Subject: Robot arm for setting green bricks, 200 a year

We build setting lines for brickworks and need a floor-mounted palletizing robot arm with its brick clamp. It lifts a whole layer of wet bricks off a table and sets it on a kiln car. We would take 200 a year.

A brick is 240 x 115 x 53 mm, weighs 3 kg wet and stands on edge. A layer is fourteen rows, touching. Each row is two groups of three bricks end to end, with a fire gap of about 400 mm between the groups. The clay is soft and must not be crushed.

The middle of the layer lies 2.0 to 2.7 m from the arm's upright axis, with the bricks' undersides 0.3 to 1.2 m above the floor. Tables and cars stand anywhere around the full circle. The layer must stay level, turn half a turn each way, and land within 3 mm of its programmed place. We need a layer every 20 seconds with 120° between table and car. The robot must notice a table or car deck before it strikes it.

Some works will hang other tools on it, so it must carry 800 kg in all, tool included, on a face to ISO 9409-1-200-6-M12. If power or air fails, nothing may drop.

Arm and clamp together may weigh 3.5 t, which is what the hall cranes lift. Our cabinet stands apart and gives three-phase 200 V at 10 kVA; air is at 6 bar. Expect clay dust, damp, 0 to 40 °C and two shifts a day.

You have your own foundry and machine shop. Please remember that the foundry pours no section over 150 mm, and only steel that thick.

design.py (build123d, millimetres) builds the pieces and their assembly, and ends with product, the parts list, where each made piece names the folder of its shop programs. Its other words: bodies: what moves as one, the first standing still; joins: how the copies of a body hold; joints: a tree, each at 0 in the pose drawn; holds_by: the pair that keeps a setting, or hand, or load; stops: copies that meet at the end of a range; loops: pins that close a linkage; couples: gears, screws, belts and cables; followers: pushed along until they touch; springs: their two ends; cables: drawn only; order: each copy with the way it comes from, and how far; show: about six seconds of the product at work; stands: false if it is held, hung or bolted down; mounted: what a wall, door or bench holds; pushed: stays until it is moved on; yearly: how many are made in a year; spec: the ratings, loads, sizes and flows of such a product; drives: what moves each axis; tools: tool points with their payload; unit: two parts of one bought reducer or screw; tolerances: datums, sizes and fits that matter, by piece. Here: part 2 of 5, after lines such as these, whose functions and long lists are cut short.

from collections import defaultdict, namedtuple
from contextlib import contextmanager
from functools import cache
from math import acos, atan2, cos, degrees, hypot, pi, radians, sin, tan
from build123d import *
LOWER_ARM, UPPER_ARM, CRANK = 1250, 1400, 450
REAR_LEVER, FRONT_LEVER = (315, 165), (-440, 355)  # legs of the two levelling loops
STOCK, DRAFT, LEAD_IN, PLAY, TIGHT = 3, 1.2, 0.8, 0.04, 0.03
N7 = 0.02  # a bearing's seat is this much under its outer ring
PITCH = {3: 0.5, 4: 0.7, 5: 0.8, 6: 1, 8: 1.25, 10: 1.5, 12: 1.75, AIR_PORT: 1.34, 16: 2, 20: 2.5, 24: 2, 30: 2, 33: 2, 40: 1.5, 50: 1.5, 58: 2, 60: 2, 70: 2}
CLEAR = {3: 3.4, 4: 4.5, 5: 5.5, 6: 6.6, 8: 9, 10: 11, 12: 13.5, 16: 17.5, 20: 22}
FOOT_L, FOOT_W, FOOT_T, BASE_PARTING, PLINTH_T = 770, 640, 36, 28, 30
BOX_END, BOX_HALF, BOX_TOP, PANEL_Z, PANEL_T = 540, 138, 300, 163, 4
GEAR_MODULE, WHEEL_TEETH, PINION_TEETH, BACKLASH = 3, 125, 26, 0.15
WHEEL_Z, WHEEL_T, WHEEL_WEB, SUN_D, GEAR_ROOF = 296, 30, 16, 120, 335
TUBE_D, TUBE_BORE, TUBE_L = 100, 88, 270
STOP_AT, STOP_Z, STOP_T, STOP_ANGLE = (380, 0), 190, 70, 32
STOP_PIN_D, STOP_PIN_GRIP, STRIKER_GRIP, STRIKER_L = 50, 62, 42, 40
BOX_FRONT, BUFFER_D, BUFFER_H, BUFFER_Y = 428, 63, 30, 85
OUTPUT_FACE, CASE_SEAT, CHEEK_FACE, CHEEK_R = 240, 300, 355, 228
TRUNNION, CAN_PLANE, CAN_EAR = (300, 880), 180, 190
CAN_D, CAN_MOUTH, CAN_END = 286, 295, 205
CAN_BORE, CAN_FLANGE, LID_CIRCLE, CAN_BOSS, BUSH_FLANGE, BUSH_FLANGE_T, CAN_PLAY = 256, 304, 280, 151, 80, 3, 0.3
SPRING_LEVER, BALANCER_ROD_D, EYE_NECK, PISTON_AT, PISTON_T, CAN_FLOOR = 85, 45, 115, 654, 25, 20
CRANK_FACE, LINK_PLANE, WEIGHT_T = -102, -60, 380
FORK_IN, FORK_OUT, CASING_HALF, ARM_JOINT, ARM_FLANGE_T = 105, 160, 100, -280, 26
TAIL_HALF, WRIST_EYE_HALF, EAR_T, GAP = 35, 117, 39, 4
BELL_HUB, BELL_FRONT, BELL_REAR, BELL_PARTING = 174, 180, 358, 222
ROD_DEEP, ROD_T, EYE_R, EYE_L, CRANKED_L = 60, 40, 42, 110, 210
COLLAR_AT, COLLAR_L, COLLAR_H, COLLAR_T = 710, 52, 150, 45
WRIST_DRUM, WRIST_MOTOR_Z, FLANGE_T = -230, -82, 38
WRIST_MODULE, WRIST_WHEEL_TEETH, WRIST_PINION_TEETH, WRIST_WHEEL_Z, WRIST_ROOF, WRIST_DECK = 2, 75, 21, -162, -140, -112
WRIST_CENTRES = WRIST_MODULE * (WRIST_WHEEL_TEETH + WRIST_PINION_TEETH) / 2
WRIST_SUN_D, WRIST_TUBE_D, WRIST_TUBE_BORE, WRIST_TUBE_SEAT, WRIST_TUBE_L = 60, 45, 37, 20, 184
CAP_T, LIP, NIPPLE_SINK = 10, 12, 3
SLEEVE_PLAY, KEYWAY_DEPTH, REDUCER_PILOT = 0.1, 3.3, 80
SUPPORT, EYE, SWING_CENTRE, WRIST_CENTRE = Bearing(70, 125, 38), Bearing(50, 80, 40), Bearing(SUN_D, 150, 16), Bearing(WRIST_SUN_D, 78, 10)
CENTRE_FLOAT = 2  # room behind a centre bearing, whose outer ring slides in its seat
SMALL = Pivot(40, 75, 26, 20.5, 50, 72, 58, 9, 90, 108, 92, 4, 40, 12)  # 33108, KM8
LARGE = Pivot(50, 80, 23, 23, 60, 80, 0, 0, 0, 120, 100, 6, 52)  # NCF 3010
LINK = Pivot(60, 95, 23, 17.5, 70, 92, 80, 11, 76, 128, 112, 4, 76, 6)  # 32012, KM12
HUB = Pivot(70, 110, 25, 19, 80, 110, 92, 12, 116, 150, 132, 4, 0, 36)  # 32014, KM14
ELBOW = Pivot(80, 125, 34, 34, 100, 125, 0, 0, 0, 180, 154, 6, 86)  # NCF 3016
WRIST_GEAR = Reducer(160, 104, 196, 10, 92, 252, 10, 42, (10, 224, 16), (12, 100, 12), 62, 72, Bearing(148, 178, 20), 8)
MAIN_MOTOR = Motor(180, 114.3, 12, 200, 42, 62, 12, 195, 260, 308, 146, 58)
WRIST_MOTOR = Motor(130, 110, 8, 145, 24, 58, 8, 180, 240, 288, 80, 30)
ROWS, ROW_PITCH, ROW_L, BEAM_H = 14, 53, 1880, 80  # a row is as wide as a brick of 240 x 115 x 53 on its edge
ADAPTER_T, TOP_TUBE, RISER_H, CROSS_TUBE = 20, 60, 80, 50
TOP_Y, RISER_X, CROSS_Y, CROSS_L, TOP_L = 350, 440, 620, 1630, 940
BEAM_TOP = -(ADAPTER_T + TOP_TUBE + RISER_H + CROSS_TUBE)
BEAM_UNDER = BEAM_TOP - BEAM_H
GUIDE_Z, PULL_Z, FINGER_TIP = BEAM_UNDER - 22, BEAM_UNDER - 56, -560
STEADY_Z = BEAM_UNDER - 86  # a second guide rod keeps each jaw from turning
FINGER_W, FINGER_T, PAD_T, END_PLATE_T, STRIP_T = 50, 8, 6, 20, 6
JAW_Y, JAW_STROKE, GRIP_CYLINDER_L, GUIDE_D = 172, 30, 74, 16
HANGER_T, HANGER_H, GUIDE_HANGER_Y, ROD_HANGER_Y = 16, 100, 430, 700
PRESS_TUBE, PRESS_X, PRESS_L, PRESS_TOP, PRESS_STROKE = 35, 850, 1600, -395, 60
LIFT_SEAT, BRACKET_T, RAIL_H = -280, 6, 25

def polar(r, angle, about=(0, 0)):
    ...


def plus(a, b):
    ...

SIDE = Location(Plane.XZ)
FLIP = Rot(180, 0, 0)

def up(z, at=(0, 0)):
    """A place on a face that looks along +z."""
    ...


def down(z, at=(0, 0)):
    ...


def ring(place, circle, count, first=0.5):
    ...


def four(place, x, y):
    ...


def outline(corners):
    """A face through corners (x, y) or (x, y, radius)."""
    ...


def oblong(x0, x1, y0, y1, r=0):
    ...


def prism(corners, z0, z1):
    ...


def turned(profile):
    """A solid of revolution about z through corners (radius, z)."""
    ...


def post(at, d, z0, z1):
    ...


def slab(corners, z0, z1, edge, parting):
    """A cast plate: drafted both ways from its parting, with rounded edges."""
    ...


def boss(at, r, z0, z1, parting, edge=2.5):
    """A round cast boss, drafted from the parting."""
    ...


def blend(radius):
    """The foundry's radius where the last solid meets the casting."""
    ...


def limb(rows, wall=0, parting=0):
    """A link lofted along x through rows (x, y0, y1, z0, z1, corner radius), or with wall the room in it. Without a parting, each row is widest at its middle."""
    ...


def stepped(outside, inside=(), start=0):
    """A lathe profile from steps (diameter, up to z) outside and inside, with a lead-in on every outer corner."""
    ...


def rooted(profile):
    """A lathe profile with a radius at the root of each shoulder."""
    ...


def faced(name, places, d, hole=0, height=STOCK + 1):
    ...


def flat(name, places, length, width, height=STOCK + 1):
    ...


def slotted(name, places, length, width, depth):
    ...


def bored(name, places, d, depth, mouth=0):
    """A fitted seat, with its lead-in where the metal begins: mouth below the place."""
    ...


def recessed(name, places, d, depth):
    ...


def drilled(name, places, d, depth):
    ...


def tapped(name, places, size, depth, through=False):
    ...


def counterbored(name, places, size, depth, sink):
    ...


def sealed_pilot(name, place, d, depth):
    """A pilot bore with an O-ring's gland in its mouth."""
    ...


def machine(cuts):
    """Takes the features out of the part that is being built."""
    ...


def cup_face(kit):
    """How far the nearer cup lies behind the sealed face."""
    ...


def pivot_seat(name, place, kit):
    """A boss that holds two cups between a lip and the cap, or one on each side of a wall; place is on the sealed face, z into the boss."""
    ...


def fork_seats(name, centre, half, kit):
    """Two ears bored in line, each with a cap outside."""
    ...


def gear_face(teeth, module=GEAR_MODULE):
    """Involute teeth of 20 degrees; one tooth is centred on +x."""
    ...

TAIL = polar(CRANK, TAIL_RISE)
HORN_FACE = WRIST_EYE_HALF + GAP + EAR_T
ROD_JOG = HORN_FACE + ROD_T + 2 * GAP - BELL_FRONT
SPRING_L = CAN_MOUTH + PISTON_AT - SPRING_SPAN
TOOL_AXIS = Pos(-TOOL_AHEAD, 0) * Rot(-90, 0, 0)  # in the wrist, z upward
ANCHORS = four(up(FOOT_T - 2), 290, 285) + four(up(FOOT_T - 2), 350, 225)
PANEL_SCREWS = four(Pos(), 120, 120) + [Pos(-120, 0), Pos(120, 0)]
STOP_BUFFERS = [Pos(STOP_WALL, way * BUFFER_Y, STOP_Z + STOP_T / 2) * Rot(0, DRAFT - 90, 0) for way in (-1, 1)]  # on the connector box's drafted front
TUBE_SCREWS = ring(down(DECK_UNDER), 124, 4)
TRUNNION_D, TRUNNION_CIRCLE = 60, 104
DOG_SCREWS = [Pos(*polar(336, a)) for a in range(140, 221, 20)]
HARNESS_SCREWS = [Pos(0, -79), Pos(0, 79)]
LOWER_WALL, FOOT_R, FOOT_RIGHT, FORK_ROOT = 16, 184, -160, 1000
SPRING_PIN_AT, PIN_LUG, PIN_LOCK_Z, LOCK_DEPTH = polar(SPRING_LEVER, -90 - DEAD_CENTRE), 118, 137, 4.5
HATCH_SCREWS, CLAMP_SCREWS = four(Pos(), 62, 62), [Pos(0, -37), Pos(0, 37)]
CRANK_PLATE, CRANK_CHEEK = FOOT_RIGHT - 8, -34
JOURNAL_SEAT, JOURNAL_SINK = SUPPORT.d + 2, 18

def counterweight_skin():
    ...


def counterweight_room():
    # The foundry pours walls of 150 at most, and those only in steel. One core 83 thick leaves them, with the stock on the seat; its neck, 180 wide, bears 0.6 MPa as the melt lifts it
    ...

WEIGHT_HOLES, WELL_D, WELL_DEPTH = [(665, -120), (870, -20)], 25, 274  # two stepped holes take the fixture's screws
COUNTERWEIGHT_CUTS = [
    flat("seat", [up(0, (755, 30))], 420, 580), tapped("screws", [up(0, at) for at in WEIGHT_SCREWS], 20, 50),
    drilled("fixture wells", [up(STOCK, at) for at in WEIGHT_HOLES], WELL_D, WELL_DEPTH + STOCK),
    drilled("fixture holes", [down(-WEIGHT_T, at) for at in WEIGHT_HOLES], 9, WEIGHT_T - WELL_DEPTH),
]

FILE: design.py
def make_counterweight():
    with BuildPart() as p:
        add(counterweight_skin())
        add(counterweight_room(), mode=Mode.SUBTRACT)
        machine(COUNTERWEIGHT_CUTS)
        add([down(-WELL_DEPTH, at) * turned([(0, 0), (WELL_D / 2, 0), (WELL_D / 2, 0.5), (0, 0.5 + WELL_D / 2 * tan(radians(31)))]) for at in WEIGHT_HOLES], mode=Mode.SUBTRACT)  # the drill's point
    return p.part


# ================================================================ drive link
LINK_HALF = TAIL_HALF + GAP + EAR_T
LINK_SEAT = up(-LINK.boss / 2)


@cache
def drive_link_skin():
    bow = [(-22, -48, 14), (270, -250, 330), (990, -250, 330), (1190, -92, 14), (1150, 18, 14), (1060, -28, 100), (935, -62, 60), (860, -105, 80), (330, -105, 260), (28, 52, 14)]
    with BuildPart() as p:
        add(slab(bow, -25, 25, 11, 0))
        add(boss((0, 0), 68, -LINK.boss / 2 - STOCK, LINK.boss / 2 + STOCK, 0))
        blend(8)
        add(limb([(985, -224, -62, -21, 21, 11), (1040, -196, -40, -56, 56, 11), (1100, -157, -14, -73, 73, 11), (1170, -110, 25, -75, 75, 11), (LOWER_ARM, -60, 58, -75, 75, 11)]))
        add(boss((LOWER_ARM, 0), 66, -LINK_HALF - STOCK, LINK_HALF + STOCK, 0))
        add(Pos(955, -128) * turned([(0, -30), (28, -30), (22, 0), (28, 30), (0, 30)]), mode=Mode.SUBTRACT)  # sling hole
    return p.part


@cache
def drive_link_room():
    gap = TAIL_HALF + GAP
    return SIDE * prism([(1062, -14, 10), (1112, -gap, 30), (1350, -gap), (1350, gap), (1112, gap, 30), (1062, 14, 10)], -100, 210)


DRIVE_LINK_CUTS = [*pivot_seat("crank end", LINK_SEAT, LINK), *fork_seats("tail end", Pos(LOWER_ARM, 0), LINK_HALF, LARGE),
                   tapped("bracket holes", [up(25, (x, -178)) for x in (380, 820)], 8, 50, through=True)]  # for the fixture


def make_drive_link():
    with BuildPart() as p:
        add(drive_link_skin())
        add(drive_link_room(), mode=Mode.SUBTRACT)
        machine(DRIVE_LINK_CUTS)
    return p.part


# ================================================================ elbow casing and upper arm; the elbow is the origin, +x points to the tail
CASING_ROWS = [(-260, 8, 196, -79, 79, 16), (-142, 8, 204, -88, 88, 18), (-24, -30, 204, -95, 95, 20), (94, -36, 190, -95, 84, 20),
               (212, -24, 160, -94, 30, 20), (330, -16, 126, -92, -24, 18), (448, -14, 92, -90, -30, 14)]
UPPER_ROWS = [(-1400, -56, 58, -92, 92, 24), (-1290, -46, 76, -72, 72, 24), (-1180, -33, 90, -66, 66, 24), (-1070, -21, 103, -66, 66, 24), (-960, -14, 116, -67, 67, 24),
              (-850, -12, 129, -68, 68, 24), (-740, 2, 144, -69, 69, 24), (-630, 19, 154, -70, 70, 24), (-520, 21, 159, -71, 71, 24), (-410, 22, 163, -73, 73, 24), (-300, 25, 170, -79, 79, 24)]
UPPER_WALL = 14
UPPER_CORE_R = 24  # the core's round corners leave four thicker ways, through which the risers feed the wall and its steps
ARM_FLANGE = Pos(ARM_JOINT, 99, 0) * Location(Plane.YZ)
ARM_SCREWS = [Pos(x, 30 * k) for x in (-87, 87) for k in range(-2, 3)]
ARM_DOWELS = [Pos(0, y) for y in (-66, 66)]
CABLE_EXIT = -1170


@cache
def elbow_casing_skin():
    with BuildPart() as p:
        add(limb(CASING_ROWS, parting=LINK_PLANE))
        add(ARM_FLANGE * prism(oblong(-100, 100, -80, 80, 14), -STOCK, 42))
        add(boss((0, 0), 84, -CASING_HALF - STOCK, CASING_HALF + STOCK, LINK_PLANE))
        add(boss(TAIL, 60, LINK_PLANE - TAIL_HALF - STOCK, LINK_PLANE + TAIL_HALF + STOCK, LINK_PLANE))
        add(slab(oblong(-200, -150, 60, 110, 10), -91, 91, 2, LINK_PLANE))  # bracket pads
    return p.part


@cache
def elbow_casing_room():
    # The core
    with BuildPart() as p:
        add(limb(CASING_ROWS, 18))
        add(prism(oblong(-236, 385, -100, 300), -200, 200), mode=Mode.INTERSECT)
        add(turned(oblong(0, 68, -110, 110)), mode=Mode.SUBTRACT)
        add(ARM_FLANGE * prism(oblong(-56, 56, -48, 48, 20), -40, 60))
        add(SIDE * prism(oblong(-205, -95, -50, 50, 25), -60, 60))  # harness opening underneath
    return p.part


ELBOW_CASING_CUTS = [
    faced("hub faces", [up(CASING_HALF), down(-CASING_HALF)], 174), faced("tail faces", [up(LINK_PLANE + TAIL_HALF, TAIL), down(LINK_PLANE - TAIL_HALF, TAIL)], 140),
    bored("shaft seat", [up(CASING_HALF), down(-CASING_HALF)], ELBOW.seat, CASING_HALF),
    bored("tail pin seat", [up(LINK_PLANE + TAIL_HALF, TAIL), down(LINK_PLANE - TAIL_HALF, TAIL)], LARGE.seat, TAIL_HALF),
    flat("arm flange", [ARM_FLANGE * FLIP], 230, 210),
    tapped("arm screws", [ARM_FLANGE * s * FLIP for s in ARM_SCREWS], 12, 28), bored("dowel holes", [ARM_FLANGE * s * FLIP for s in ARM_DOWELS], 12, 16),
    tapped("bracket holes", [side for y in (72, 98) for side in (up(91, (-175, y)), down(-91, (-175, y)))], 8, 28, through=True),
]


def make_elbow_casing():
    with BuildPart() as p:
        add(elbow_casing_skin())
        add(elbow_casing_room(), mode=Mode.SUBTRACT)
        machine(ELBOW_CASING_CUTS)
    return p.part


@cache
def upper_arm_skin():
    with BuildPart() as p:
        add(limb(UPPER_ROWS))
        add(ARM_FLANGE * prism(oblong(-100, 100, -80, 80, 14), -ARM_FLANGE_T, STOCK))
        blend(4)
        add(boss((-UPPER_ARM, 0), 64, -WRIST_EYE_HALF - STOCK, WRIST_EYE_HALF + STOCK, 0))
        blend(12)
        add([slab([(x, y - 12, 4), (x + 90, y - 4, 4), (x + 90, y + 7, 4), (x, y + 8, 4)], -52, 52, 3, 0) for x, y in ((-1100, 99), (-650, 152))])  # steps on its back
    return p.part


@cache
def upper_arm_room():
    with BuildPart() as p:
        add(limb([(*row[:-1], UPPER_CORE_R + UPPER_WALL) for row in UPPER_ROWS], UPPER_WALL))
        add(prism(oblong(50 - UPPER_ARM, ARM_JOINT - 40, -100, 300), -200, 200), mode=Mode.INTERSECT)
        add(ARM_FLANGE * prism(oblong(-52, 52, -48, 48, 20), -60, 40))
        add(prism(oblong(CABLE_EXIT - 70, CABLE_EXIT + 70, -2, 58, 25), -100, -30))  # harness opening in the right side
    return p.part


UPPER_ARM_CUTS = [
    faced("eye faces", [up(WRIST_EYE_HALF, (-UPPER_ARM, 0)), down(-WRIST_EYE_HALF, (-UPPER_ARM, 0))], 134),
    bored("pin seat", [up(WRIST_EYE_HALF, (-UPPER_ARM, 0)), down(-WRIST_EYE_HALF, (-UPPER_ARM, 0))], LARGE.seat, WRIST_EYE_HALF),
    flat("arm flange", [ARM_FLANGE], 230, 210),
    drilled("arm screws", [ARM_FLANGE * s for s in ARM_SCREWS], CLEAR[12], ARM_FLANGE_T), bored("dowel holes", [ARM_FLANGE * s for s in ARM_DOWELS], 12, 16),
    tapped("bracket holes", [side for at in ((-960, 50), (-520, 90)) for side in (up(72, at), down(-72, at))], 6, 22, through=True),  # for the fixture
]


def make_upper_arm():
    with BuildPart() as p:
        add(upper_arm_skin())
        add(upper_arm_room(), mode=Mode.SUBTRACT)
        machine(UPPER_ARM_CUTS)
    return p.part


# ================================================================ bell crank
BELL_ROWS = [(30, 0, 246, 200, 250, 14), (110, 50, 238, 198, 282, 14), (185, 96, 231, 232, 326, 14), (250, 114, 220, 286, 350, 14), (REAR_LEVER[0], 120, 210, 300, 352, 14)]
BELL_VENTS = [(0, 110), (135, 155)]  # core holes
BELL_HUB_SEAT, BELL_FRONT_SEAT, BELL_REAR_SEAT = up(BELL_HUB), up(BELL_FRONT, FRONT_LEVER), down(BELL_REAR, REAR_LEVER)


@cache
def bell_crank_skin():
    web = [(-440, 322, 12), (-92, 62, 80), (-55, -40, 30), (50, -45, 30), (120, 80, 20), (120, 222, 20), (-425, 378, 12)]
    rib = [(-425, 348, 12), (130, 194, 12), (135, 236, 12), (-415, 396, 12)]
    swell = [(10, -64, 64, 188, 284, 20), (80, -78, 78, 189, 283, 26), (140, -84, 92, 193, 275, 24), (225, -84, 104, 208, 242, 12)]  # from the hub into the web
    with BuildPart() as p:
        add(slab(web, 206, 244, 9, BELL_PARTING))
        add(slab(rib, 200, 260, 9, BELL_PARTING))
        blend(8)
        add(boss((0, 0), 80, BELL_HUB - STOCK, BELL_HUB + HUB.boss + STOCK, BELL_PARTING))
        blend(12)
        with BuildPart():  # the rear arm sweeps out to the lower rod
            add(limb(BELL_ROWS, parting=None))
            add(boss(REAR_LEVER, 57, BELL_REAR - SMALL.boss - STOCK, BELL_REAR + STOCK, 325))
            blend(5)
        add(Rot(0, 0, 90) * limb(swell, parting=BELL_PARTING))
        add(boss(FRONT_LEVER, 59, BELL_FRONT - STOCK, BELL_FRONT + SMALL.boss + STOCK, BELL_PARTING))
        add(Pos(-60, 205) * turned([(0, 190), (20, 190), (15, BELL_PARTING), (21, 262), (0, 262)]), mode=Mode.SUBTRACT)  # sling hole
        add(post((0, 0), HUB.outer - 10, BELL_HUB - 10, BELL_HUB + HUB.boss + 10), mode=Mode.SUBTRACT)
    return p.part


@cache
def bell_crank_room():
    # The core makes a closed box of the rear arm, which the offset rod twists
    with BuildPart() as p:
        add(limb(BELL_ROWS[1:4], 22))
        add(prism(oblong(0, 225, 0, 300), 150, 400), mode=Mode.INTERSECT)
        add(slab([(-48, 78, 16), (100, 66, 16), (125, 100, 16), (125, 205, 16), (80, 205, 16), (60, 140, 16), (-48, 140, 16)], 224, 246, 8, 235))
        add([post(at, 36, 170, 245) for at in BELL_VENTS])
    return p.part


BELL_CRANK_CUTS = [*pivot_seat("hub", BELL_HUB_SEAT, HUB), *pivot_seat("front", BELL_FRONT_SEAT, SMALL), *pivot_seat("rear", BELL_REAR_SEAT, SMALL),
                   drilled("bracket holes", [side for at in ((-45, 105), (45, 105)) for side in (up(283, at), down(189, at))], 8.5, 48)]


def make_bell_crank():
    with BuildPart() as p:
        add(bell_crank_skin())
        add(bell_crank_room(), mode=Mode.SUBTRACT)
        machine(BELL_CRANK_CUTS)
    return p.part


# ================================================================ wrist housing; its pivot is the origin
HORN_SEAT = down(HORN_FACE, FRONT_LEVER)
WRIST_MOTOR_SEAT = TOOL_AXIS * up(WRIST_MOTOR_Z, (0, WRIST_CENTRES))  # beside the tool axis, which is hollow for the clamp's leads
WRIST_MOTOR_SCREWS = ring(WRIST_MOTOR_SEAT, WRIST_MOTOR.circle, 4)
WRIST_PAD = (-300, 110)
WRIST_CLAMP_SEAT = Pos(-108, -23, 18 - HORN_FACE) * Rot(0, 0, 45) * Rot(-90, 0, -90)  # on the right ear's edge
WRIST_PORTS = [TOOL_AXIS * up(WRIST_DECK, polar(86, a)) for a in (-130, -50)]
COUPLING_SEAT, COUPLING_SCREWS = TOOL_AXIS * up(WRIST_DECK, (82, 22)) * Rot(0, 0, -90), [Pos(20, 0), Pos(38, 0)]  # on the deck


@cache
def wrist_housing_skin():
    side = HORN_FACE - 2
    cheek = [(-378, -182, 14), (-120, -182, 14), (40, -48, 14), (10, 62, 14), (-75, 68, 70), (-345, 268, 120), (-405, 375, 14), (-464, 340, 14), (-454, 125, 120), (-378, 8, 70)]
    ear = [(-378, -182, 14), (-120, -182, 14), (40, -48, 14), (-27, 58, 14), (-170, -85, 80), (-378, -85, 14)]
    rib = [(-376, -178, 9), (-346, -178, 9), (-346, 16, 90), (-422, 134, 95), (-430, 335, 9), (-461, 335, 9), (-452, 126, 118), (-376, 9, 72)]
    front = [(-373, -110, 6), (-350, -110, 6), (-350, 15, 88), (-426, 133, 97), (-432, 290, 6), (-456, 290, 6), (-449, 127, 115), (-373, 10, 75)]
    floor = [(-375, -181, 8), (-122, -181, 8), (-68, -135, 6), (-348, -135, 10), (-348, -88, 8), (-375, -88, 8)]
    with BuildPart() as p:
        add(slab(cheek, side - 32, side, 9, side - 16))
        add(slab(ear, -side, 32 - side, 9, 16 - side))
        add(slab(rib, 98, side - 12, 6, side - 20))
        blend(12)
        add(slab(floor, 0, side - 14, 0, side - 14) + slab(floor, 14 - side, 0, 0, 14 - side))  # floor and front wall, thinnest where their two cores meet
        blend(8)
        add(slab(front, -60, 110, 0, 110) - Location(Plane.YZ) * prism([(-88, -62), (200, 40, 60), (300, 108), (400, 108), (400, -62)], -480, -340))  # the front narrows to the horn
        add([boss((0, 0), 68, HORN_FACE - EAR_T, HORN_FACE + STOCK, 140), boss((0, 0), 68, -HORN_FACE - STOCK, EAR_T - HORN_FACE, -140)])
        add(boss(FRONT_LEVER, 56, HORN_FACE - SMALL.boss - STOCK, HORN_FACE + STOCK, 140))
        add(TOOL_AXIS * boss((0, 0), 127.8, WRIST_DRUM - STOCK, -170, -170, 0))
        add(TOOL_AXIS * turned([(0, -160), (110, -160), (110, WRIST_DECK, 10), (0, WRIST_DECK)]))  # gear case
        add(WRIST_MOTOR_SEAT * slab(oblong(-66, 66, -66, 66, 16), -62, STOCK, 2.5, -30))
        add([TOOL_AXIS * turned([(0, -240), (95, -240), (95, WRIST_ROOF, 5), (25, WRIST_ROOF), (25, -100), (0, -100)]),
             WRIST_MOTOR_SEAT * turned([(0, -88), (28, -88, 5), (28, -22, 5), (52, -22, 8), (52, 10), (0, 10)])], mode=Mode.SUBTRACT)
        add(Pos(-445, 165, 88) * Rot(0, -90, 0) * boss((0, 0), 36, 0, 15, 0))  # round pad on its front
        add(Pos(*WRIST_PAD) * slab(oblong(-30, 30, -44, 44, 10), side - 5, side + 4, 2, side - 5))
        blend(4)
    return p.part


WRIST_HOUSING_CUTS = [
    *pivot_seat("horn", HORN_SEAT, SMALL), *fork_seats("pivot", Pos(), HORN_FACE, LARGE),
    faced("reducer flange seat", [TOOL_AXIS * down(WRIST_DRUM)], 260, hole=176), bored("reducer seat", [TOOL_AXIS * down(WRIST_DRUM)], WRIST_GEAR.case, 54),
    tapped("reducer screws", ring(TOOL_AXIS * down(WRIST_DRUM), *WRIST_GEAR.case_screws[1:]), 10, 26),
    bored("centre bearing seat", [TOOL_AXIS * down(WRIST_ROOF)], WRIST_CENTRE.outer + TIGHT, 12 + CENTRE_FLOAT), bored("tube seal seat", [TOOL_AXIS * down(WRIST_ROOF)], 62, 23, mouth=12 + CENTRE_FLOAT),
    flat("motor seat", [WRIST_MOTOR_SEAT], 134, 134), *sealed_pilot("motor pilot", WRIST_MOTOR_SEAT, WRIST_MOTOR.pilot, 10), tapped("motor screws", WRIST_MOTOR_SCREWS, 8, 20),
    drilled("motor screw cores", [s * end for s in WRIST_MOTOR_SCREWS[:2] for end in (Pos(), down(-100))], 6.8, 52),  # right through for the fixture
    tapped("grease ports", WRIST_PORTS, 10, WRIST_DECK - WRIST_ROOF, through=True),
    tapped("clamp screws", [WRIST_CLAMP_SEAT * s for s in CLAMP_SCREWS] + [COUPLING_SEAT * s for s in COUPLING_SCREWS], 6, 16),
    tapped("small holes", [up(HORN_FACE - 2, (x, y)) for x in (-160, -140, -120) for y in (-4, 12)], 5, 10),
    tapped("pad holes", four(up(HORN_FACE + 2, WRIST_PAD), 18, 32), 8, 36, through=True),
    tapped("bracket holes", [p for z in (-5, -105) for p in four(up(HORN_FACE - 2, (-265, z)), 25, 12)], 6, 12),
]


def make_wrist_housing():
    with BuildPart() as p:
        add(wrist_housing_skin())
        machine(WRIST_HOUSING_CUTS)
    return p.part


# ================================================================ balancer; z runs from the trunnions toward the arm
LID_SCREWS = ring(up(CAN_MOUTH), LID_CIRCLE, 12)
CAN_PIVOTS = [Rot(0, way * 90, 0) * up(CAN_BOSS) for way in (-1, 1)]
CAN_PORT = Pos(0, 0, -5) * SIDE * up(CAN_D / 2)


@cache
def balancer_can_skin():
    r, rim = CAN_D / 2, CAN_FLANGE / 2
    with BuildPart() as p:
        add(turned([(0, -CAN_END - 6), (r, -CAN_END, 22), (r, CAN_MOUTH - 60, 20), (rim, CAN_MOUTH - 36, 10), (rim, CAN_MOUTH + STOCK), (0, CAN_MOUTH + STOCK)]))
        add([place * boss((0, 0), BUSH_FLANGE / 2 + 8, -25, STOCK, -25) for place in CAN_PIVOTS])
    return p.part


@cache
def balancer_can_room():
    return turned([(0, CAN_FLOOR - CAN_END), (CAN_BORE / 2, CAN_FLOOR - CAN_END, 6), (CAN_BORE / 2, CAN_MOUTH + 120), (0, CAN_MOUTH + 120)])


BALANCER_CAN_CUTS = [faced("mouth", [up(CAN_MOUTH)], CAN_FLANGE + 6, hole=CAN_BORE - 10), bored("lid pilot", [up(CAN_MOUTH)], CAN_BORE + 6, 8), faced("bush faces", CAN_PIVOTS, BUSH_FLANGE + 22),
                     recessed("bush seats", CAN_PIVOTS, 70, CAN_BOSS), tapped("lid screws", LID_SCREWS, 10, 24), tapped("grease port", [CAN_PORT], 10, 18, through=True),
                     drilled("vents", ring(down(-CAN_END - 6), 180, 8), 8, CAN_FLOOR + 8), tapped("jacking hole", [down(-CAN_END - 6)], 20, CAN_FLOOR + 6, through=True)]


def make_balancer_can():
    with BuildPart() as p:
        add(balancer_can_skin())
        add(balancer_can_room(), mode=Mode.SUBTRACT)
        machine(BALANCER_CAN_CUTS)
    return p.part


# ================================================================ turned pieces
def lathe_part(profile, cuts=()):
    with BuildPart() as p:
        revolve(SIDE * outline(profile), Axis.Z)
        machine(cuts)
    return p.part


def nut_face(kit):
    return LIP + 2 * kit.width + kit.spread


def pin_end(kit):
    """A pin ends inside its boss, and its thread runs right through the locknut."""
    return max(kit.boss - 4, nut_face(kit) + kit.nut_t)


def journal(kit, at=0):
    """Steps of a pin behind a sealed face at z = at: seat of the bearing pair, relief, locknut thread."""
    end = at + nut_face(kit)
    return [(kit.d + TIGHT, end - 4), (kit.d - 1.6 * PITCH[kit.d], end - 1), (kit.d, at + pin_end(kit))]


def nut_thread(kit, at=0):
    return kit.d, at + pin_end(kit), at + nut_face(kit) - 1


def through_fork(kit, eye, end):
    """Steps of a pin through a fork: the far journal, the seat in the eye, a collar that stops on the eye, the near journal. It goes in chilled."""
    return [(kit.d + TIGHT, 0.5 - eye), (kit.seat + 2 * TIGHT, eye), (kit.sleeve, end - kit.width), (kit.d + TIGHT, end)]


def sleeve(kit, length=GAP + LIP):
    return stepped([(kit.sleeve, length)], [(kit.d + SLEEVE_PLAY, length)])


def cap(kit, spigot, hole=0):
    """z = 0 is the outer face; the spigot enters the bearing's seat."""
    return stepped([(kit.cap, CAP_T), (kit.outer - SLEEVE_PLAY, CAP_T + spigot)], [(hole, CAP_T - 1), (kit.outer - 7, CAP_T + spigot)])


def cup_cap(kit):
    """A cap whose spigot has a thin nose, which passes the cage and clamps both cups against the lip."""
    end, r = CAP_T + kit.boss - cup_face(kit) - 2 * kit.cup - kit.spread, kit.outer / 2
    spigot = [(r - SLEEVE_PLAY / 2, CAP_T), (r - SLEEVE_PLAY / 2, end), (r - 2, end), (r - 2, end - 10), (r - 3.5, end - 12), (r - 3.5, CAP_T - 1)]
    return [*stepped([(kit.cap, CAP_T)])[:4], *spigot, (0, CAP_T - 1), (0, 0)]


def nipple_seat(kit):
    """The link's cap passes close by the head, so its nipple is sunk."""
    return down(NIPPLE_SINK * (kit is LINK), (-kit.d / 2, 0))


def cap_cuts(kit):
    seat = nipple_seat(kit)
    return [*counterbored("screws", ring(down(0), kit.circle, kit.screws), 6, CAP_T, 6), tapped("grease nipple", [seat], 6, CAP_T - 1 - seat.position.Z, through=True),
            *[recessed("nipple recess", [seat * up(NIPPLE_SINK)], 12, NIPPLE_SINK)] * (kit is LINK)]


ELBOW_BEARING = FORK_IN + 15
ELBOW_END = ELBOW_BEARING + ELBOW.width
FORK_SPIGOT = EAR_T - LIP - LARGE.width
ROD_PIN_END, CRANK_PIN_END = -GAP - ROD_T - 8, -GAP - OUTPUT_FACE - CRANK_FACE - 6
ROD_PIN, ROD_PIN_CUTS = stepped([(SMALL.d + 20, -GAP - ROD_T), *journal(SMALL)], start=ROD_PIN_END), [tapped("puller thread", [down(ROD_PIN_END)], 12, 18)]
CRANK_PIN = stepped([(LINK.seat + 16, CRANK_PIN_END + 6), (LINK.seat + 2 * TIGHT, -GAP), (LINK.sleeve, LIP), *journal(LINK)], start=CRANK_PIN_END)
TAIL_PIN, WRIST_PIN = (stepped(through_fork(LARGE, eye, half - FORK_SPIGOT), start=FORK_SPIGOT - half) for eye, half in ((TAIL_HALF, LINK_HALF), (WRIST_EYE_HALF, HORN_FACE)))
ELBOW_SHAFT = stepped([*through_fork(ELBOW, CASING_HALF, ELBOW_END), (HUB.sleeve - PLAY, BELL_HUB + LIP), *journal(HUB, BELL_HUB)], start=-ELBOW_END)
SMALL_SLEEVE, LARGE_SLEEVE, ELBOW_SLEEVE = sleeve(SMALL), sleeve(LARGE), sleeve(ELBOW, ELBOW_BEARING - CASING_HALF)

CENTRE_SLEEVE_L = GEAR_ROOF + 2 - WHEEL_Z - WHEEL_WEB
CENTRE_SLEEVE = stepped([(SUN_D + 10, CENTRE_SLEEVE_L)], [(SUN_D + 2 * SLEEVE_PLAY, CENTRE_SLEEVE_L)])
# A spacer between two cups keeps their cages apart and leaves the cones free for the locknut to set
CUP_SPACER, LINK_SPACER = (stepped([(kit.outer - 2 * SLEEVE_PLAY, kit.spread)], [(kit.outer - 10, kit.spread)]) for kit in (SMALL, LINK))
ROD_CAP, LINK_CAP, HUB_CAP = cup_cap(SMALL), cup_cap(LINK), cap(HUB, 10)
FORK_CAP, ELBOW_CAP, ELBOW_RING = cap(LARGE, FORK_SPIGOT), cap(ELBOW, FORK_OUT - ELBOW_END), cap(ELBOW, FORK_OUT - ELBOW_END, HUB.seal)
ELBOW_RING_CUTS = cap_cuts(ELBOW)[:2]
# The support bearing slides on its journal and aligns itself, so that the two reducers don't strain it
CRANK_JOURNAL = stepped([(REDUCER_PILOT - 0.5, 0), (JOURNAL_SEAT + 2 * TIGHT, OUTPUT_FACE + CRANK_PLATE + 3 - JOURNAL_SINK), (SUPPORT.d - TIGHT, OUTPUT_FACE + FOOT_RIGHT + SUPPORT.width + 3 - JOURNAL_SINK)], start=-10)
CABLE_TUBE = stepped([(140, 0), (TUBE_D - PLAY, TUBE_L)], [(TUBE_BORE, TUBE_L)], start=-10)
CABLE_TUBE_CUTS = [drilled("screws", ring(down(-10), 124, 4), CLEAR[6], 10)]
# Tool face to ISO 9409-1-200-6-M12: circle 200, pilot 125 H7, outside 250 h8, pin 12 H7
TOOL_PILOT, TOOL_SCREWS, TOOL_DOWEL = 125, ring(down(0), 200, 6), down(0, (100, 0))
TOOL_FLANGE = stepped([(250, FLANGE_T - 8), (156, FLANGE_T), (WRIST_GEAR.hole - PLAY, FLANGE_T + 5)], [(TOOL_PILOT, 8), (WRIST_TUBE_BORE, WRIST_TUBE_SEAT), (WRIST_TUBE_D, FLANGE_T + 5)])
WRIST_TUBE = stepped([(WRIST_TUBE_D + 3 * TIGHT, 25), (WRIST_TUBE_D, WRIST_TUBE_L)], [(WRIST_TUBE_BORE, WRIST_TUBE_L)])
FLANGE_SCREWS = ring(down(8), *WRIST_GEAR.out_screws[1:])
TOOL_FLANGE_CUTS = [*counterbored("reducer screws", FLANGE_SCREWS, 12, FLANGE_T - 8, 12), tapped("tool screws", TOOL_SCREWS, 12, FLANGE_T - 8, through=True),
                    bored("dowel hole", [TOOL_DOWEL], 12, 16), tapped("jacking holes", ring(down(0), 200, 3), 8, FLANGE_T - 8, through=True)]
LID_D, LID_T, LID_SPIGOT, SPRING_GUIDE, PISTON_SEAT, ROD_HEAD, ROD_HEAD_T = 298, 28, 6, 108, 48, 64, 12
LID_PILOT, LID_L, LID_BORE = CAN_BORE + 6 - 0.1, 80, BALANCER_ROD_D + 5
BALANCER_LID = [(r - z * tan(radians(DRAFT)) * (r > LID_CIRCLE / 2), z)  # the rim stays as cast, with its draft
                for r, z in stepped([(LID_D, LID_T), (LID_PILOT, LID_T + LID_SPIGOT), (SPRING_GUIDE, LID_L)], [(55, 60), (LID_BORE, LID_L)])]
BALANCER_LID_CUTS = [drilled("screws", ring(down(0), LID_CIRCLE, 12), CLEAR[10], LID_T)]
# The rod is held by its flats and the eye is tightened on its shoulder with 750 N m. That preloads it to 130 kN, more than the springs ever pull,
# so that the thread feels 9 MPa of amplitude (22 if it came loose). Its relief has round corners.
EYE_THREAD, RELIEF_D, RELIEF_L, RELIEF_R, ROD_FLATS = 33, 30, 8, 2.5, 41
BALANCER_THREAD = (EYE_THREAD, EYE_NECK - 44, EYE_NECK - RELIEF_L)
BALANCER_ROD = stepped([(EYE_THREAD, EYE_NECK), (BALANCER_ROD_D - PLAY, PISTON_AT - 20), (PISTON_SEAT + 2 * TIGHT, PISTON_AT + PISTON_T - ROD_HEAD_T), (ROD_HEAD, PISTON_AT + PISTON_T)], start=BALANCER_THREAD[1])
BALANCER_ROD_CUTS = [slotted("spanner flats", [up(EYE_NECK + 22) * side * SIDE * up(BALANCER_ROD_D / 2) for side in (Pos(), FLIP)], 30, 24, (BALANCER_ROD_D - ROD_FLATS) / 2)]
BALANCER_PISTON = stepped([(CAN_BORE - 5, PISTON_T), (SPRING_GUIDE, PISTON_T + 20)], [(ROD_HEAD + 1, ROD_HEAD_T), (PISTON_SEAT, PISTON_T + 20)])
# The balancer pin slides in from inside the arm's foot, and is drawn out the same way by the thread in its head; z = 0 is its lock screw
BALANCER_PIN = stepped([(EYE.d + 12, PIN_LUG - 1 - PIN_LOCK_Z), (EYE.d - N7, OUTPUT_FACE - 9 - PIN_LOCK_Z)], start=PIN_LUG - 9 - PIN_LOCK_Z)
BALANCER_PIN_CUTS = [tapped("puller thread", [down(PIN_LUG - 9 - PIN_LOCK_Z)], 12, 16), drilled("lock hole", [SIDE * up(EYE.d / 2)], 7.5, LOCK_DEPTH)]
TRUNNION_PIN = stepped([(130, 12), (TRUNNION_D - 0.15, 12 + CAN_EAR - CAN_BORE / 2 - 1)])
TRUNNION_PIN_CUTS = [*counterbored("screws", ring(down(0), TRUNNION_CIRCLE, 6), 8, 12, 6), tapped("jacking hole", [down(0, polar(TRUNNION_CIRCLE / 2, 60))], 10, 12, through=True)]
STOP_POST = stepped([(STOP_PIN_D + 2 * TIGHT, STOP_T + 1), (STOP_PIN_D + 14, STOP_T + 7)], start=-STOP_PIN_GRIP)
STRIKER = stepped([(STOP_PIN_D + 2 * TIGHT, STRIKER_L)], start=-STRIKER_GRIP)
END_WASHER_T = 5
END_WASHER, END_WASHER_CUTS = stepped([(50, END_WASHER_T)]), [drilled("screw", [up(END_WASHER_T)], CLEAR[8], END_WASHER_T)]


def make_rod_pin(): return lathe_part(ROD_PIN, ROD_PIN_CUTS)
def make_crank_pin(): return lathe_part(rooted(CRANK_PIN))
def make_tail_pin(): return lathe_part(TAIL_PIN)
def make_wrist_pin(): return lathe_part(WRIST_PIN)
def make_elbow_shaft(): return lathe_part(rooted(ELBOW_SHAFT))
def make_small_sleeve(): return lathe_part(SMALL_SLEEVE)
def make_large_sleeve(): return lathe_part(LARGE_SLEEVE)
def make_elbow_sleeve(): return lathe_part(ELBOW_SLEEVE)
def make_centre_sleeve(): return lathe_part(CENTRE_SLEEVE)
def make_cup_spacer(): return lathe_part(CUP_SPACER)
def make_link_spacer(): return lathe_part(LINK_SPACER)
def make_rod_cap(): return lathe_part(ROD_CAP, cap_cuts(SMALL))
def make_link_cap(): return lathe_part(LINK_CAP, cap_cuts(LINK))
def make_hub_cap(): return lathe_part(HUB_CAP, cap_cuts(HUB))
def make_fork_cap(): return lathe_part(FORK_CAP, cap_cuts(LARGE))
def make_elbow_cap(): return lathe_part(ELBOW_CAP, cap_cuts(ELBOW))
def make_elbow_ring(): return lathe_part(ELBOW_RING, ELBOW_RING_CUTS)
def make_crank_journal(): return lathe_part(CRANK_JOURNAL)
def make_cable_tube(): return lathe_part(CABLE_TUBE, CABLE_TUBE_CUTS)
def make_wrist_tube(): return lathe_part(WRIST_TUBE)
def make_tool_flange(): return lathe_part(TOOL_FLANGE, TOOL_FLANGE_CUTS)
def make_balancer_lid(): return lathe_part(BALANCER_LID, BALANCER_LID_CUTS)
def make_balancer_piston(): return lathe_part(BALANCER_PISTON)
def make_balancer_pin(): return lathe_part(BALANCER_PIN, BALANCER_PIN_CUTS)
def make_trunnion_pin(): return lathe_part(TRUNNION_PIN, TRUNNION_PIN_CUTS)
def make_stop_post(): return lathe_part(STOP_POST)
def make_striker(): return lathe_part(STRIKER)
def make_end_washer(): return lathe_part(END_WASHER, END_WASHER_CUTS)


def make_balancer_rod():
    with BuildPart() as p:
        revolve(SIDE * outline(BALANCER_ROD), Axis.Z)
        revolve(SIDE * outline(oblong(RELIEF_D / 2, BALANCER_ROD_D, EYE_NECK - RELIEF_L, EYE_NECK, RELIEF_R)), Axis.Z, mode=Mode.SUBTRACT)
        machine(BALANCER_ROD_CUTS)
    return p.part


# ================================================================ swing gears
# They run at 8 m/s with 530 MPa on their flanks at the peak: tempered steel bears that, so the teeth are cut last and no quench warps them
WHEEL_SCREWS = ring(up(WHEEL_WEB), 150, 8)
CENTRE_GEAR_CUTS = [recessed("web", [up(WHEEL_T)], 320, WHEEL_T - WHEEL_WEB), bored("pilot", [up(WHEEL_T)], SUN_D, WHEEL_T + 0.5, WHEEL_T - WHEEL_WEB), drilled("screws", WHEEL_SCREWS, CLEAR[8], WHEEL_WEB)]
PINION_T, PINION_L, SHAFT_SHOULDER = WHEEL_T + 4, 78, 6
PINION_BLANK = stepped([(GEAR_MODULE * (PINION_TEETH + 2), PINION_T), (68, PINION_L)], [(52, 20), (MAIN_MOTOR.shaft, PINION_L)])


def keyway(motor, z0, z1):
    return prism(oblong(0, motor.shaft / 2 + KEYWAY_DEPTH, -motor.key / 2, motor.key / 2), z0, z1)


def make_centre_gear():
    with BuildPart() as p:
        extrude(gear_face(WHEEL_TEETH), WHEEL_T)
        machine(CENTRE_GEAR_CUTS)
    return p.part


def make_swing_pinion():
    with BuildPart() as p:
        add(turned(PINION_BLANK))
        extrude(gear_face(PINION_TEETH), PINION_L, mode=Mode.INTERSECT)
        add(keyway(MAIN_MOTOR, 0, PINION_L), mode=Mode.SUBTRACT)
    return p.part


# ================================================================ levelling rods and collar; z = 0 is the first eye's middle
ROD_SET_BACK = 14  # the lower rod's bar lies behind its eyes, and clears the motor plate while the arm sinks into its buffers


def rod_cuts(length, jog, back=0):
    eyes = [Pos(), Pos(length, 0, jog)]
    return [faced("eye faces", [eye * side * up(ROD_T / 2) for eye in eyes for side in (Pos(), FLIP)], 2 * EYE_R + 6),
            bored("pin seats", [eye * side * up(ROD_T / 2) for eye in eyes for side in (Pos(), FLIP)], SMALL.d, ROD_T / 2),
            tapped("bracket holes", [up(ROD_T / 2 - 1, at) for at in ((56, -13 - back / 2), (56, 13 - back / 2), (COLLAR_AT, -back), (length - 230, -back))], 6, ROD_T - 2, through=True)]  # the last two for the fixture


def rod_skin(length, jog, band, back=0):
    half, side = ROD_DEEP / 2, ROD_T / 2 - 1
    parting = jog / 2
    rows = [(0, 0, half - 6, 0), (EYE_L, -back, half, 0), (length - CRANKED_L, -back, half, 0), (length - 60, -back / 4, half - 4, jog), (length, 0, half - 6, jog)]
    with BuildPart() as p:
        add([limb([(x, y - h, y + h, z - side, z + side, 4) for x, y, h, z in pair], parting=parting) for pair in zip(rows, rows[1:])])
        add([boss((x, 0), EYE_R, z - ROD_T / 2 - STOCK, z + ROD_T / 2 + STOCK, parting) for x, z in ((0, 0), (length, jog))])
        add(slab(oblong(band - 6, band + 6, -back - half - 3, half + 3 - back, 4), -side - 2, side + 2, 2, parting))
    return p.part


@cache
def lower_rod_skin(): return rod_skin(LOWER_ARM, 0, EYE_L, ROD_SET_BACK)


@cache
def overhead_rod_skin(): return rod_skin(UPPER_ARM, -ROD_JOG, 76)


LOWER_ROD_CUTS, OVERHEAD_ROD_CUTS = rod_cuts(LOWER_ARM, 0, ROD_SET_BACK), rod_cuts(UPPER_ARM, -ROD_JOG)
COLLAR_SLOT, COLLAR_SCREW = ROD_T / 2 - 1.5, 54
COLLAR_HALF_CUTS = [*counterbored("screw", [up(COLLAR_T, (0, COLLAR_SCREW))], 10, COLLAR_T, 11), tapped("thread", [down(0, (0, -COLLAR_SCREW))], 10, 24)]


def make_lower_rod():
    with BuildPart() as p:
        add(lower_rod_skin())
        machine(LOWER_ROD_CUTS)
    return p.part


def make_overhead_rod():
    with BuildPart() as p:
        add(overhead_rod_skin())
        machine(OVERHEAD_ROD_CUTS)
    return p.part


def make_collar_half():
    with BuildPart() as p:
        Box(COLLAR_L, COLLAR_H, COLLAR_T, align=(Align.CENTER, Align.CENTER, Align.MIN))
        Box(COLLAR_L, ROD_DEEP + 1, 2 * COLLAR_SLOT, mode=Mode.SUBTRACT)
        machine(COLLAR_HALF_CUTS)
    return p.part


# ================================================================ plates, cut by laser or flame
Plate = namedtuple("Plate", "corners t holes windows cuts", defaults=((), (), ()))  # holes (x, y, d) are cut with the outline; cuts are drilled after


def spots(places, d):
    return [(place.position.X, place.position.Y, d) for place in places]


def plate_part(plate):
    with BuildPart() as p:
        with BuildSketch():
            add(outline(plate.corners))
            for window in plate.windows:
                add(outline(window), mode=Mode.SUBTRACT)
            for x, y, d in plate.holes:
                with Locations((x, y)):
                    Circle(d / 2, mode=Mode.SUBTRACT)
        extrude(amount=plate.t)
        machine(plate.cuts)
    return p.part


SOCKETS, SOCKET_SCREWS, AIR_INLET = [Pos(-84 + 46 * k, -10) for k in range(3)], four(Pos(), 16, 65), Pos(10, 88)
BOARD_AT, BOARD_SIZE, BOARD_HOLES, BOARD_T, STANDOFF_H = Pos(68, -50), (70, 80), four(Pos(), 30, 35), 1.6, 10
BOARD_PACK_AT, BOARD_LEAD_AT = (4, -26), (0, 26)
PACK_AT, PACK_SCREWS = Pos(64, 68), [Pos(-36, 0), Pos(36, 0)]
CONNECTOR_PANEL = Plate(oblong(-133, 133, -133, 133, 8), PANEL_T, spots(PANEL_SCREWS, CLEAR[6]),
                        [oblong(s.position.X - 17, s.position.X + 17, s.position.Y - 55, s.position.Y + 55, 3) for s in SOCKETS],
                        [tapped("socket and battery screws", [at * up(PANEL_T) for at in [a * s for a in SOCKETS for s in SOCKET_SCREWS] + [PACK_AT * s for s in PACK_SCREWS]], 4, PANEL_T, through=True),
                         drilled("standoff holes", [BOARD_AT * s * up(PANEL_T) for s in BOARD_HOLES], 4.2, PANEL_T), drilled("air inlet", [AIR_INLET * up(PANEL_T)], 20.5, PANEL_T)])
# The plinth lifts the base off the floor, so that the feelers clear the bricks at the far upper corner.
# Places are reckoned from the base's underside; on_floor and copies add the plinth's height
PLINTH = Plate(oblong(-FOOT_L / 2, FOOT_L / 2, -FOOT_W / 2, FOOT_W / 2, 20), PLINTH_T, spots(ANCHORS, CLEAR[20]), [oblong(-230, 230, -220, 220, 40)])
CLAMP_H, CLAMP_EYE, HATCH_T = 54, 40, 6
HATCH_COVER = Plate(oblong(-76, 76, -76, 76, 14), HATCH_T, spots(HATCH_SCREWS, CLEAR[6]), cuts=[tapped("clamp screws", [s * up(HATCH_T) for s in CLAMP_SCREWS], 6, HATCH_T, through=True)])
# The dog runs under both zone switches, which stand 15 degrees to either side of the base's rear. Both are closed in the working zone;
# past 118 degrees of swing the switch of that side opens, and past 148 both are open until the stop.
DOG_TRACK, SENSING_GAP, DOG_END = 366, 4, 133
DOG_HALF = [(*polar(r, a), edge) for r, a, edge in ((323, 168, 200), (323, 145, 200), (316, DOG_END, 4), (378, DOG_END, 4), (384, 143, 300), (382, 159, 300),
                                                    (378, 167, 6), (410, 168, 4), (410, 174, 4), (379, 175, 6))]
SWING_DOG = Plate(DOG_HALF + [(x, -y, r) for x, y, r in DOG_HALF[::-1]], 15, spots(DOG_SCREWS, CLEAR[10]))
# The stop has a nose that the striker pushes aside, and two wings that then lie flat on a buffer
WING = (STOP_BUFFERS[0] * Pos(-BUFFER_D / 2, 0, BUFFER_H)).position.X - STOP_AT[0]
STOP_HALF = [(-132, 8, 6), *[(*plus(polar(u, STOP_ANGLE), polar(v, STOP_ANGLE + 90)), r) for u, v, r in ((-25, 45, 20), (0, 118, 8), (WING, 118, 4), (WING, 36, 6))], (42, 36, 30)]
SWING_STOP = Plate(STOP_HALF + [(x, -y, r) for x, y, r in STOP_HALF[::-1]], STOP_T,
                   cuts=[recessed("pivot", [up(STOP_T)], STOP_PIN_D + 0.5, STOP_T + 0.5), drilled("fixture holes", [up(STOP_T, (x, 0)) for x in (-48, -85)], 8.5, STOP_T)])
EYE_LOCK, EYE_MOUTH = Pos(EYE_NECK - 21, 30, 20) * Rot(-90, 0, 0), Pos(EYE_NECK, 0, 20) * Rot(0, 90, 0)
BALANCER_EYE = Plate([(-62, -62, 60), (36, -62, 60), (75, -30, 40), (EYE_NECK + 2, -30, 3), (EYE_NECK + 2, 30, 3), (75, 30, 40), (36, 62, 60), (-62, 62, 60)], EYE.width,
                     cuts=[flat("neck", [EYE_MOUTH], 50, 70), bored("bearing seat", [up(EYE.width), down(0)], EYE.outer - TIGHT, EYE.width / 2),
                           recessed("mouth", [EYE_MOUTH], RELIEF_D + 2 * RELIEF_R, RELIEF_R), tapped("rod thread", [EYE_MOUTH], EYE_THREAD, 46), tapped("set screw", [EYE_LOCK], 8, 17)])
# At each end of the cable tube a round grommet keeps the harness off the steel and leaves it free to turn
HARNESS_PLATE = Plate(oblong(-62, 62, -88, 88, 40), 3, spots(HARNESS_SCREWS + TUBE_SCREWS, CLEAR[6]) + [(0, 0, TUBE_BORE + 4)])
HARNESS_GROMMET = Plate(oblong(-55, 55, -55, 55, 54), 6, [(0, 0, TUBE_BORE - 6)])
GUARD_T, GUARD_FOLD, GUARD_ANGLE, GUARD_SKIRT, GUARD_X = 3, -145, 35, 70, (-18, 72)
GUARD_SCREWS = [Pos(15, -35), Pos(15, 35)]
GUARD_FACE = [(GUARD_X[1], GUARD_FOLD), (GUARD_X[1], 96, 60), (GUARD_X[0], 96, 25), (GUARD_X[0], -58, 3), (-58, -58, 5), (-58, -108, 5), (GUARD_X[0], -108, 3), (GUARD_X[0], GUARD_FOLD)]
MOTOR_GUARD = Plate(GUARD_FACE, GUARD_T, spots(GUARD_SCREWS, CLEAR[6]) + [(-46, -83, 7), (-28, -83, 7)])


def make_connector_panel(): return plate_part(CONNECTOR_PANEL)
def make_hatch_cover(): return plate_part(HATCH_COVER)
def make_plinth(): return plate_part(PLINTH)
def make_harness_plate(): return plate_part(HARNESS_PLATE)
def make_harness_grommet(): return plate_part(HARNESS_GROMMET)
def make_swing_dog(): return plate_part(SWING_DOG)
def make_swing_stop(): return plate_part(SWING_STOP)
def make_balancer_eye(): return plate_part(BALANCER_EYE)
def make_battery_board(): return plate_part(Plate(oblong(*(way * side / 2 for side in BOARD_SIZE for way in (-1, 1))), BOARD_T, spots(BOARD_HOLES, 3.2)))


def make_motor_guard():
    hinge = Axis((0, GUARD_FOLD, -GUARD_T), (1, 0, 0))
    with BuildPart() as p:
        add(plate_part(MOTOR_GUARD))
        edge = p.faces().sort_by(Axis.Y)[0]
        revolve(edge, hinge, GUARD_ANGLE)
        extrude(edge.rotate(hinge, GUARD_ANGLE), GUARD_SKIRT)
    return p.part


# Balancer springs: wire, outside, active coils, free length
# They are hot-coiled from ground 51CrV4 bar, shot-peened and preset, and pull 64 kN at the dead centre, 97 with the arm level. Their corrected shear
# goes from 480 to 740 and 710 MPa there; a stroke to full reach is a range of 210 MPa at most, one to a lean of 60 degrees 95.
OUTER_SPRING, INNER_SPRING = (40, 250, 7, 560), (26, 164, 11.5, 570)
SPRING_FITTED = round(SPRING_L - LID_SPIGOT, 2)


def annulus(inner, outer, length):
    return lathe_part(oblong(inner / 2, outer / 2, 0, length))


def make_outer_spring(): return annulus(OUTER_SPRING[1] - 2 * OUTER_SPRING[0], OUTER_SPRING[1], SPRING_FITTED)
def make_inner_spring(): return annulus(INNER_SPRING[1] - 2 * INNER_SPRING[0], INNER_SPRING[1], SPRING_FITTED)


# ================================================================ brick clamp
Bar = namedtuple("Bar", "length w h wall cuts", defaults=(0, ()))  # sawn stock along x, centred
ROW_X = [(k - (ROWS - 1) / 2) * ROW_PITCH for k in range(ROWS)]
HANGERS_Y = (-ROD_HANGER_Y, -GUIDE_HANGER_Y, 0, GUIDE_HANGER_Y, ROD_HANGER_Y)
HANGER_X = [ROW_X[k] for k in (0, 5, 8, 13)]
MANIFOLD_L, VALVE_H, VALVES_X, RAIL_END = 1000, 55, (-580, -700), 780
RAIL_Y, VALVE_HOLES = -24, [*(x + way * 35 for x in VALVES_X for way in (-1, 1)), 15 - MANIFOLD_L / 2, MANIFOLD_L / 2 - 15]
GRIP_HALF, GRIP_HOLES, GRIP_ROD_END = 23.5, 32.5, GRIP_CYLINDER_L + 7 + JAW_STROKE  # ISO 21287, bore 32
CYLINDER_SCREWS = [Pos(way * GRIP_HOLES / 2, PULL_Z + way * GRIP_HOLES / 2) for way in (-1, 1)]
BEAM_PORT, STRIP_SCREW, FEELER_X = Pos(0, BEAM_TOP - BEAM_H / 2), Pos(16, BEAM_TOP + 10), ROW_X[-1] + 42
FEELER_SCREWS = [Pos(0, PULL_Z + z) for z in (-11, 11)]
PULL_ROD_D, PULL_ROD_L = 8, ROW_L / 2 - FINGER_T - GRIP_ROD_END + 10 - JAW_Y


def bar_part(bar):
    with BuildPart() as p:
        with BuildSketch(Plane.YZ):
            if bar.wall:
                RectangleRounded(bar.w, bar.h, 2 * bar.wall)
                RectangleRounded(bar.w - 2 * bar.wall, bar.h - 2 * bar.wall, bar.wall, mode=Mode.SUBTRACT)
            else:
                Rectangle(bar.w, bar.h)
        extrude(amount=bar.length / 2, both=True)
        machine(bar.cuts)
    return p.part


TOP_BEAM = Bar(TOP_L, TOP_TUBE, TOP_TUBE, 4)
CROSS_BEAM = Bar(CROSS_L, 100, CROSS_TUBE, 4, [drilled("row screws", [down(-CROSS_TUBE / 2, (x, 0)) for x in ROW_X], CLEAR[8], 4),
                                               drilled("plug welds", [down(-CROSS_TUBE / 2, (x, 0)) for x in (-375, 375)], 12, 4),
                                               drilled("rail screws", [up(CROSS_TUBE / 2, (x, RAIL_Y)) for x in (-RAIL_END, RAIL_END)], CLEAR[8], 4)])
NUT_BAR = Bar(790, 25, 12, 0, [tapped("row screws", [up(6, (x, 0)) for x in ROW_X], 8, 12, through=True)])  # inside the cross beam
RISER_BEAM = Bar(2 * CROSS_Y - 12, 40, RISER_H, 4)
SIDE_BEAM = Bar(2 * CROSS_Y - CROSS_BEAM.w, 40, 40, 2)
CORNER_POST = Bar(130, 60, 30, 3)
VALVE_RAIL = Bar(CROSS_L - 20, 44, RAIL_H, 0, [drilled("screws", [up(RAIL_H / 2, (x, 0)) for x in (-RAIL_END, RAIL_END)], CLEAR[8], RAIL_H),
                                               tapped("valve screws", [up(RAIL_H / 2, (x, 0)) for x in VALVE_HOLES], 8, RAIL_H, through=True)])
GUIDE_HOLES, GUIDE_SINK = [SIDE * up(HANGER_T / 2, (x, z - BEAM_UNDER + HANGER_H / 2)) for x in ROW_X for z in (GUIDE_Z, STEADY_Z)], 9
HANGER = Bar(ROWS * ROW_PITCH, HANGER_T, HANGER_H, 0, [
    drilled("guide holes", GUIDE_HOLES, GUIDE_D + 0.1, HANGER_T),
    drilled("pull rod holes", [SIDE * up(HANGER_T / 2, (x, PULL_Z - BEAM_UNDER + HANGER_H / 2)) for x in ROW_X], PULL_ROD_D + 2, HANGER_T),
    tapped("beam screws", [up(HANGER_H / 2, (x, 0)) for x in HANGER_X], 6, 15, through=True)])
END_HANGER = HANGER._replace(cuts=[recessed("guide holes", GUIDE_HOLES, GUIDE_D + 0.1, GUIDE_SINK), *HANGER.cuts[1:]])  # its blind holes keep the guide rods in
# The hold-down floats on its piston rods: the nuts clamp only a sleeve, and the tube lies between two rubber cushions
CUSHION_T, CUSHION_NECK, WASHER_T = 10, 22, 2.5
CRUSH_D, CRUSH_L = 16, PRESS_TUBE + 2 * CUSHION_T
PRESS_SIDE = Bar(PRESS_L, PRESS_TUBE, PRESS_TUBE, 2, [drilled("rod holes", [up(PRESS_TUBE / 2, (x, 0)) for x in (-CROSS_Y, CROSS_Y)], CUSHION_NECK, PRESS_TUBE)])
PRESS_BAR = Bar(2 * PRESS_X - PRESS_TUBE, PRESS_TUBE, PRESS_TUBE, 2)
# A feeler hangs by its head and slides up when it touches; a sensor beside the head reports it
FEELER_D, FEELER_HEAD, FEELER_L, FEELER_LIFT = 10, (16, 5), 269, 40
FEELER_SEAT, SENSOR_SCREWS = up(20, (-35, 0)), [Pos(22, 0), Pos(34, 0)]
FEELER_BLOCK = Bar(120, 30, 40, 0, [tapped("screws", [Pos(60, 0, z) * Rot(0, 90, 0) for z in (-11, 11)], 6, 16), drilled("feeler", [FEELER_SEAT], FEELER_D + 0.3, 40),
                                    tapped("sensor screws", [FEELER_SEAT * s for s in SENSOR_SCREWS], 3, 8)])
RING_SEAT, RING_GRIP, FACING = 110, 15, 2
ADAPTER_PLATE = Plate(oblong(-140, 140, -TOP_Y - 22, TOP_Y + 22, 20), ADAPTER_T + FACING, [(0, 0, RING_SEAT - 2 * STOCK)], [oblong(-80, 80, y, y + 130, 30) for y in (-290, 160)],
                      [faced("flange seat", [up(ADAPTER_T)], 260, hole=90, height=FACING + 1), bored("ring seat", [up(ADAPTER_T)], RING_SEAT, ADAPTER_T + 0.5),
                       drilled("tool screws", ring(down(0), 200, 6), CLEAR[12], ADAPTER_T), bored("dowel hole", [up(ADAPTER_T, (100, 0))], 12, 15),
                       drilled("fixture holes", four(down(0), 110, 150), 8.5, ADAPTER_T + FACING)])
CENTRING_RING = stepped([(RING_SEAT + 2 * TIGHT, 0), (TOOL_PILOT - PLAY, 7)], [(90, 7)], start=-RING_GRIP)
GUSSET = Plate([(0, 0), (110, 0), (110, 8), (8, 54), (0, 54)], 6)
# These stand upright: their y is the clamp's z.
END_PLATE = Plate([(way * x, y, 2) for way in (1, -1) for x, y in [(25, PULL_Z - 24), (25, PULL_Z + 30), (18, PULL_Z + 38), (18, BEAM_TOP - 12), (25, BEAM_TOP - 4), (25, BEAM_TOP + 22)][::way]],
                  END_PLATE_T, cuts=[drilled("beam screw", [BEAM_PORT * up(END_PLATE_T)], CLEAR[12], END_PLATE_T), drilled("cylinder screws", [s * up(END_PLATE_T) for s in CYLINDER_SCREWS], CLEAR[6], END_PLATE_T),
                                     tapped("strip screw", [STRIP_SCREW * up(END_PLATE_T)], 8, END_PLATE_T, through=True)])
FINGER_OUTLINE = oblong(-FINGER_W / 2, FINGER_W / 2, FINGER_TIP, BEAM_UNDER - 2, 3)
FIXED_FINGER = Plate(FINGER_OUTLINE, FINGER_T, cuts=[drilled("cylinder screws", [s * up(FINGER_T) for s in CYLINDER_SCREWS], CLEAR[6], FINGER_T)])
MOVING_FINGER = Plate(FINGER_OUTLINE, FINGER_T, cuts=[drilled("slider seat", [up(FINGER_T, (0, GUIDE_Z))], 24, FINGER_T), tapped("pull rod", [up(FINGER_T, (0, PULL_Z))], PULL_ROD_D, FINGER_T, through=True),
                                                      bored("bush seat", [up(FINGER_T, (0, STEADY_Z))], 20, FINGER_T + 1)])
FINGER_PAD = Plate(oblong(2 - FINGER_W / 2, FINGER_W / 2 - 2, FINGER_TIP + 2, FINGER_TIP + 102, 4), PAD_T)
TOP_STRIP = Plate(oblong(ROW_X[0] - 26, ROW_X[-1] + 34, BEAM_TOP - 6, BEAM_TOP + 24, 3), STRIP_T, spots([Pos(x, 0) * STRIP_SCREW for x in ROW_X], CLEAR[8]))
BOTTOM_STRIP = Plate(oblong(-FEELER_X - 14, FEELER_X + 14, PULL_Z - 26, PULL_Z + 26, 3), STRIP_T,
                     spots([Pos(x, 0) * s for x in ROW_X for s in CYLINDER_SCREWS] + [Pos(x, 0) * s for x in (-FEELER_X, FEELER_X) for s in FEELER_SCREWS], CLEAR[6]))
SLIDER_L = 120  # long, because the bricks push 160 below the pull rod
FINGER_SLIDER, FINGER_SLIDER_CUTS = stepped([(28, 0), (23.9, FINGER_T)], start=FINGER_T - SLIDER_L), [bored("guide bore", [up(FINGER_T), down(FINGER_T - SLIDER_L)], GUIDE_D + 0.1, SLIDER_L)]
# The row beam's extruded section: two grooves a side, two voids and a screw port
BEAM_SECTION = [(way * x, way * y) for way in (1, -1) for x, y in [(19, -40), (20, -39), (20, -23), (18.8, -22), (18.8, -18), (20, -17), (20, 17), (18.8, 18), (18.8, 22), (20, 23), (20, 39), (19, 40)]]
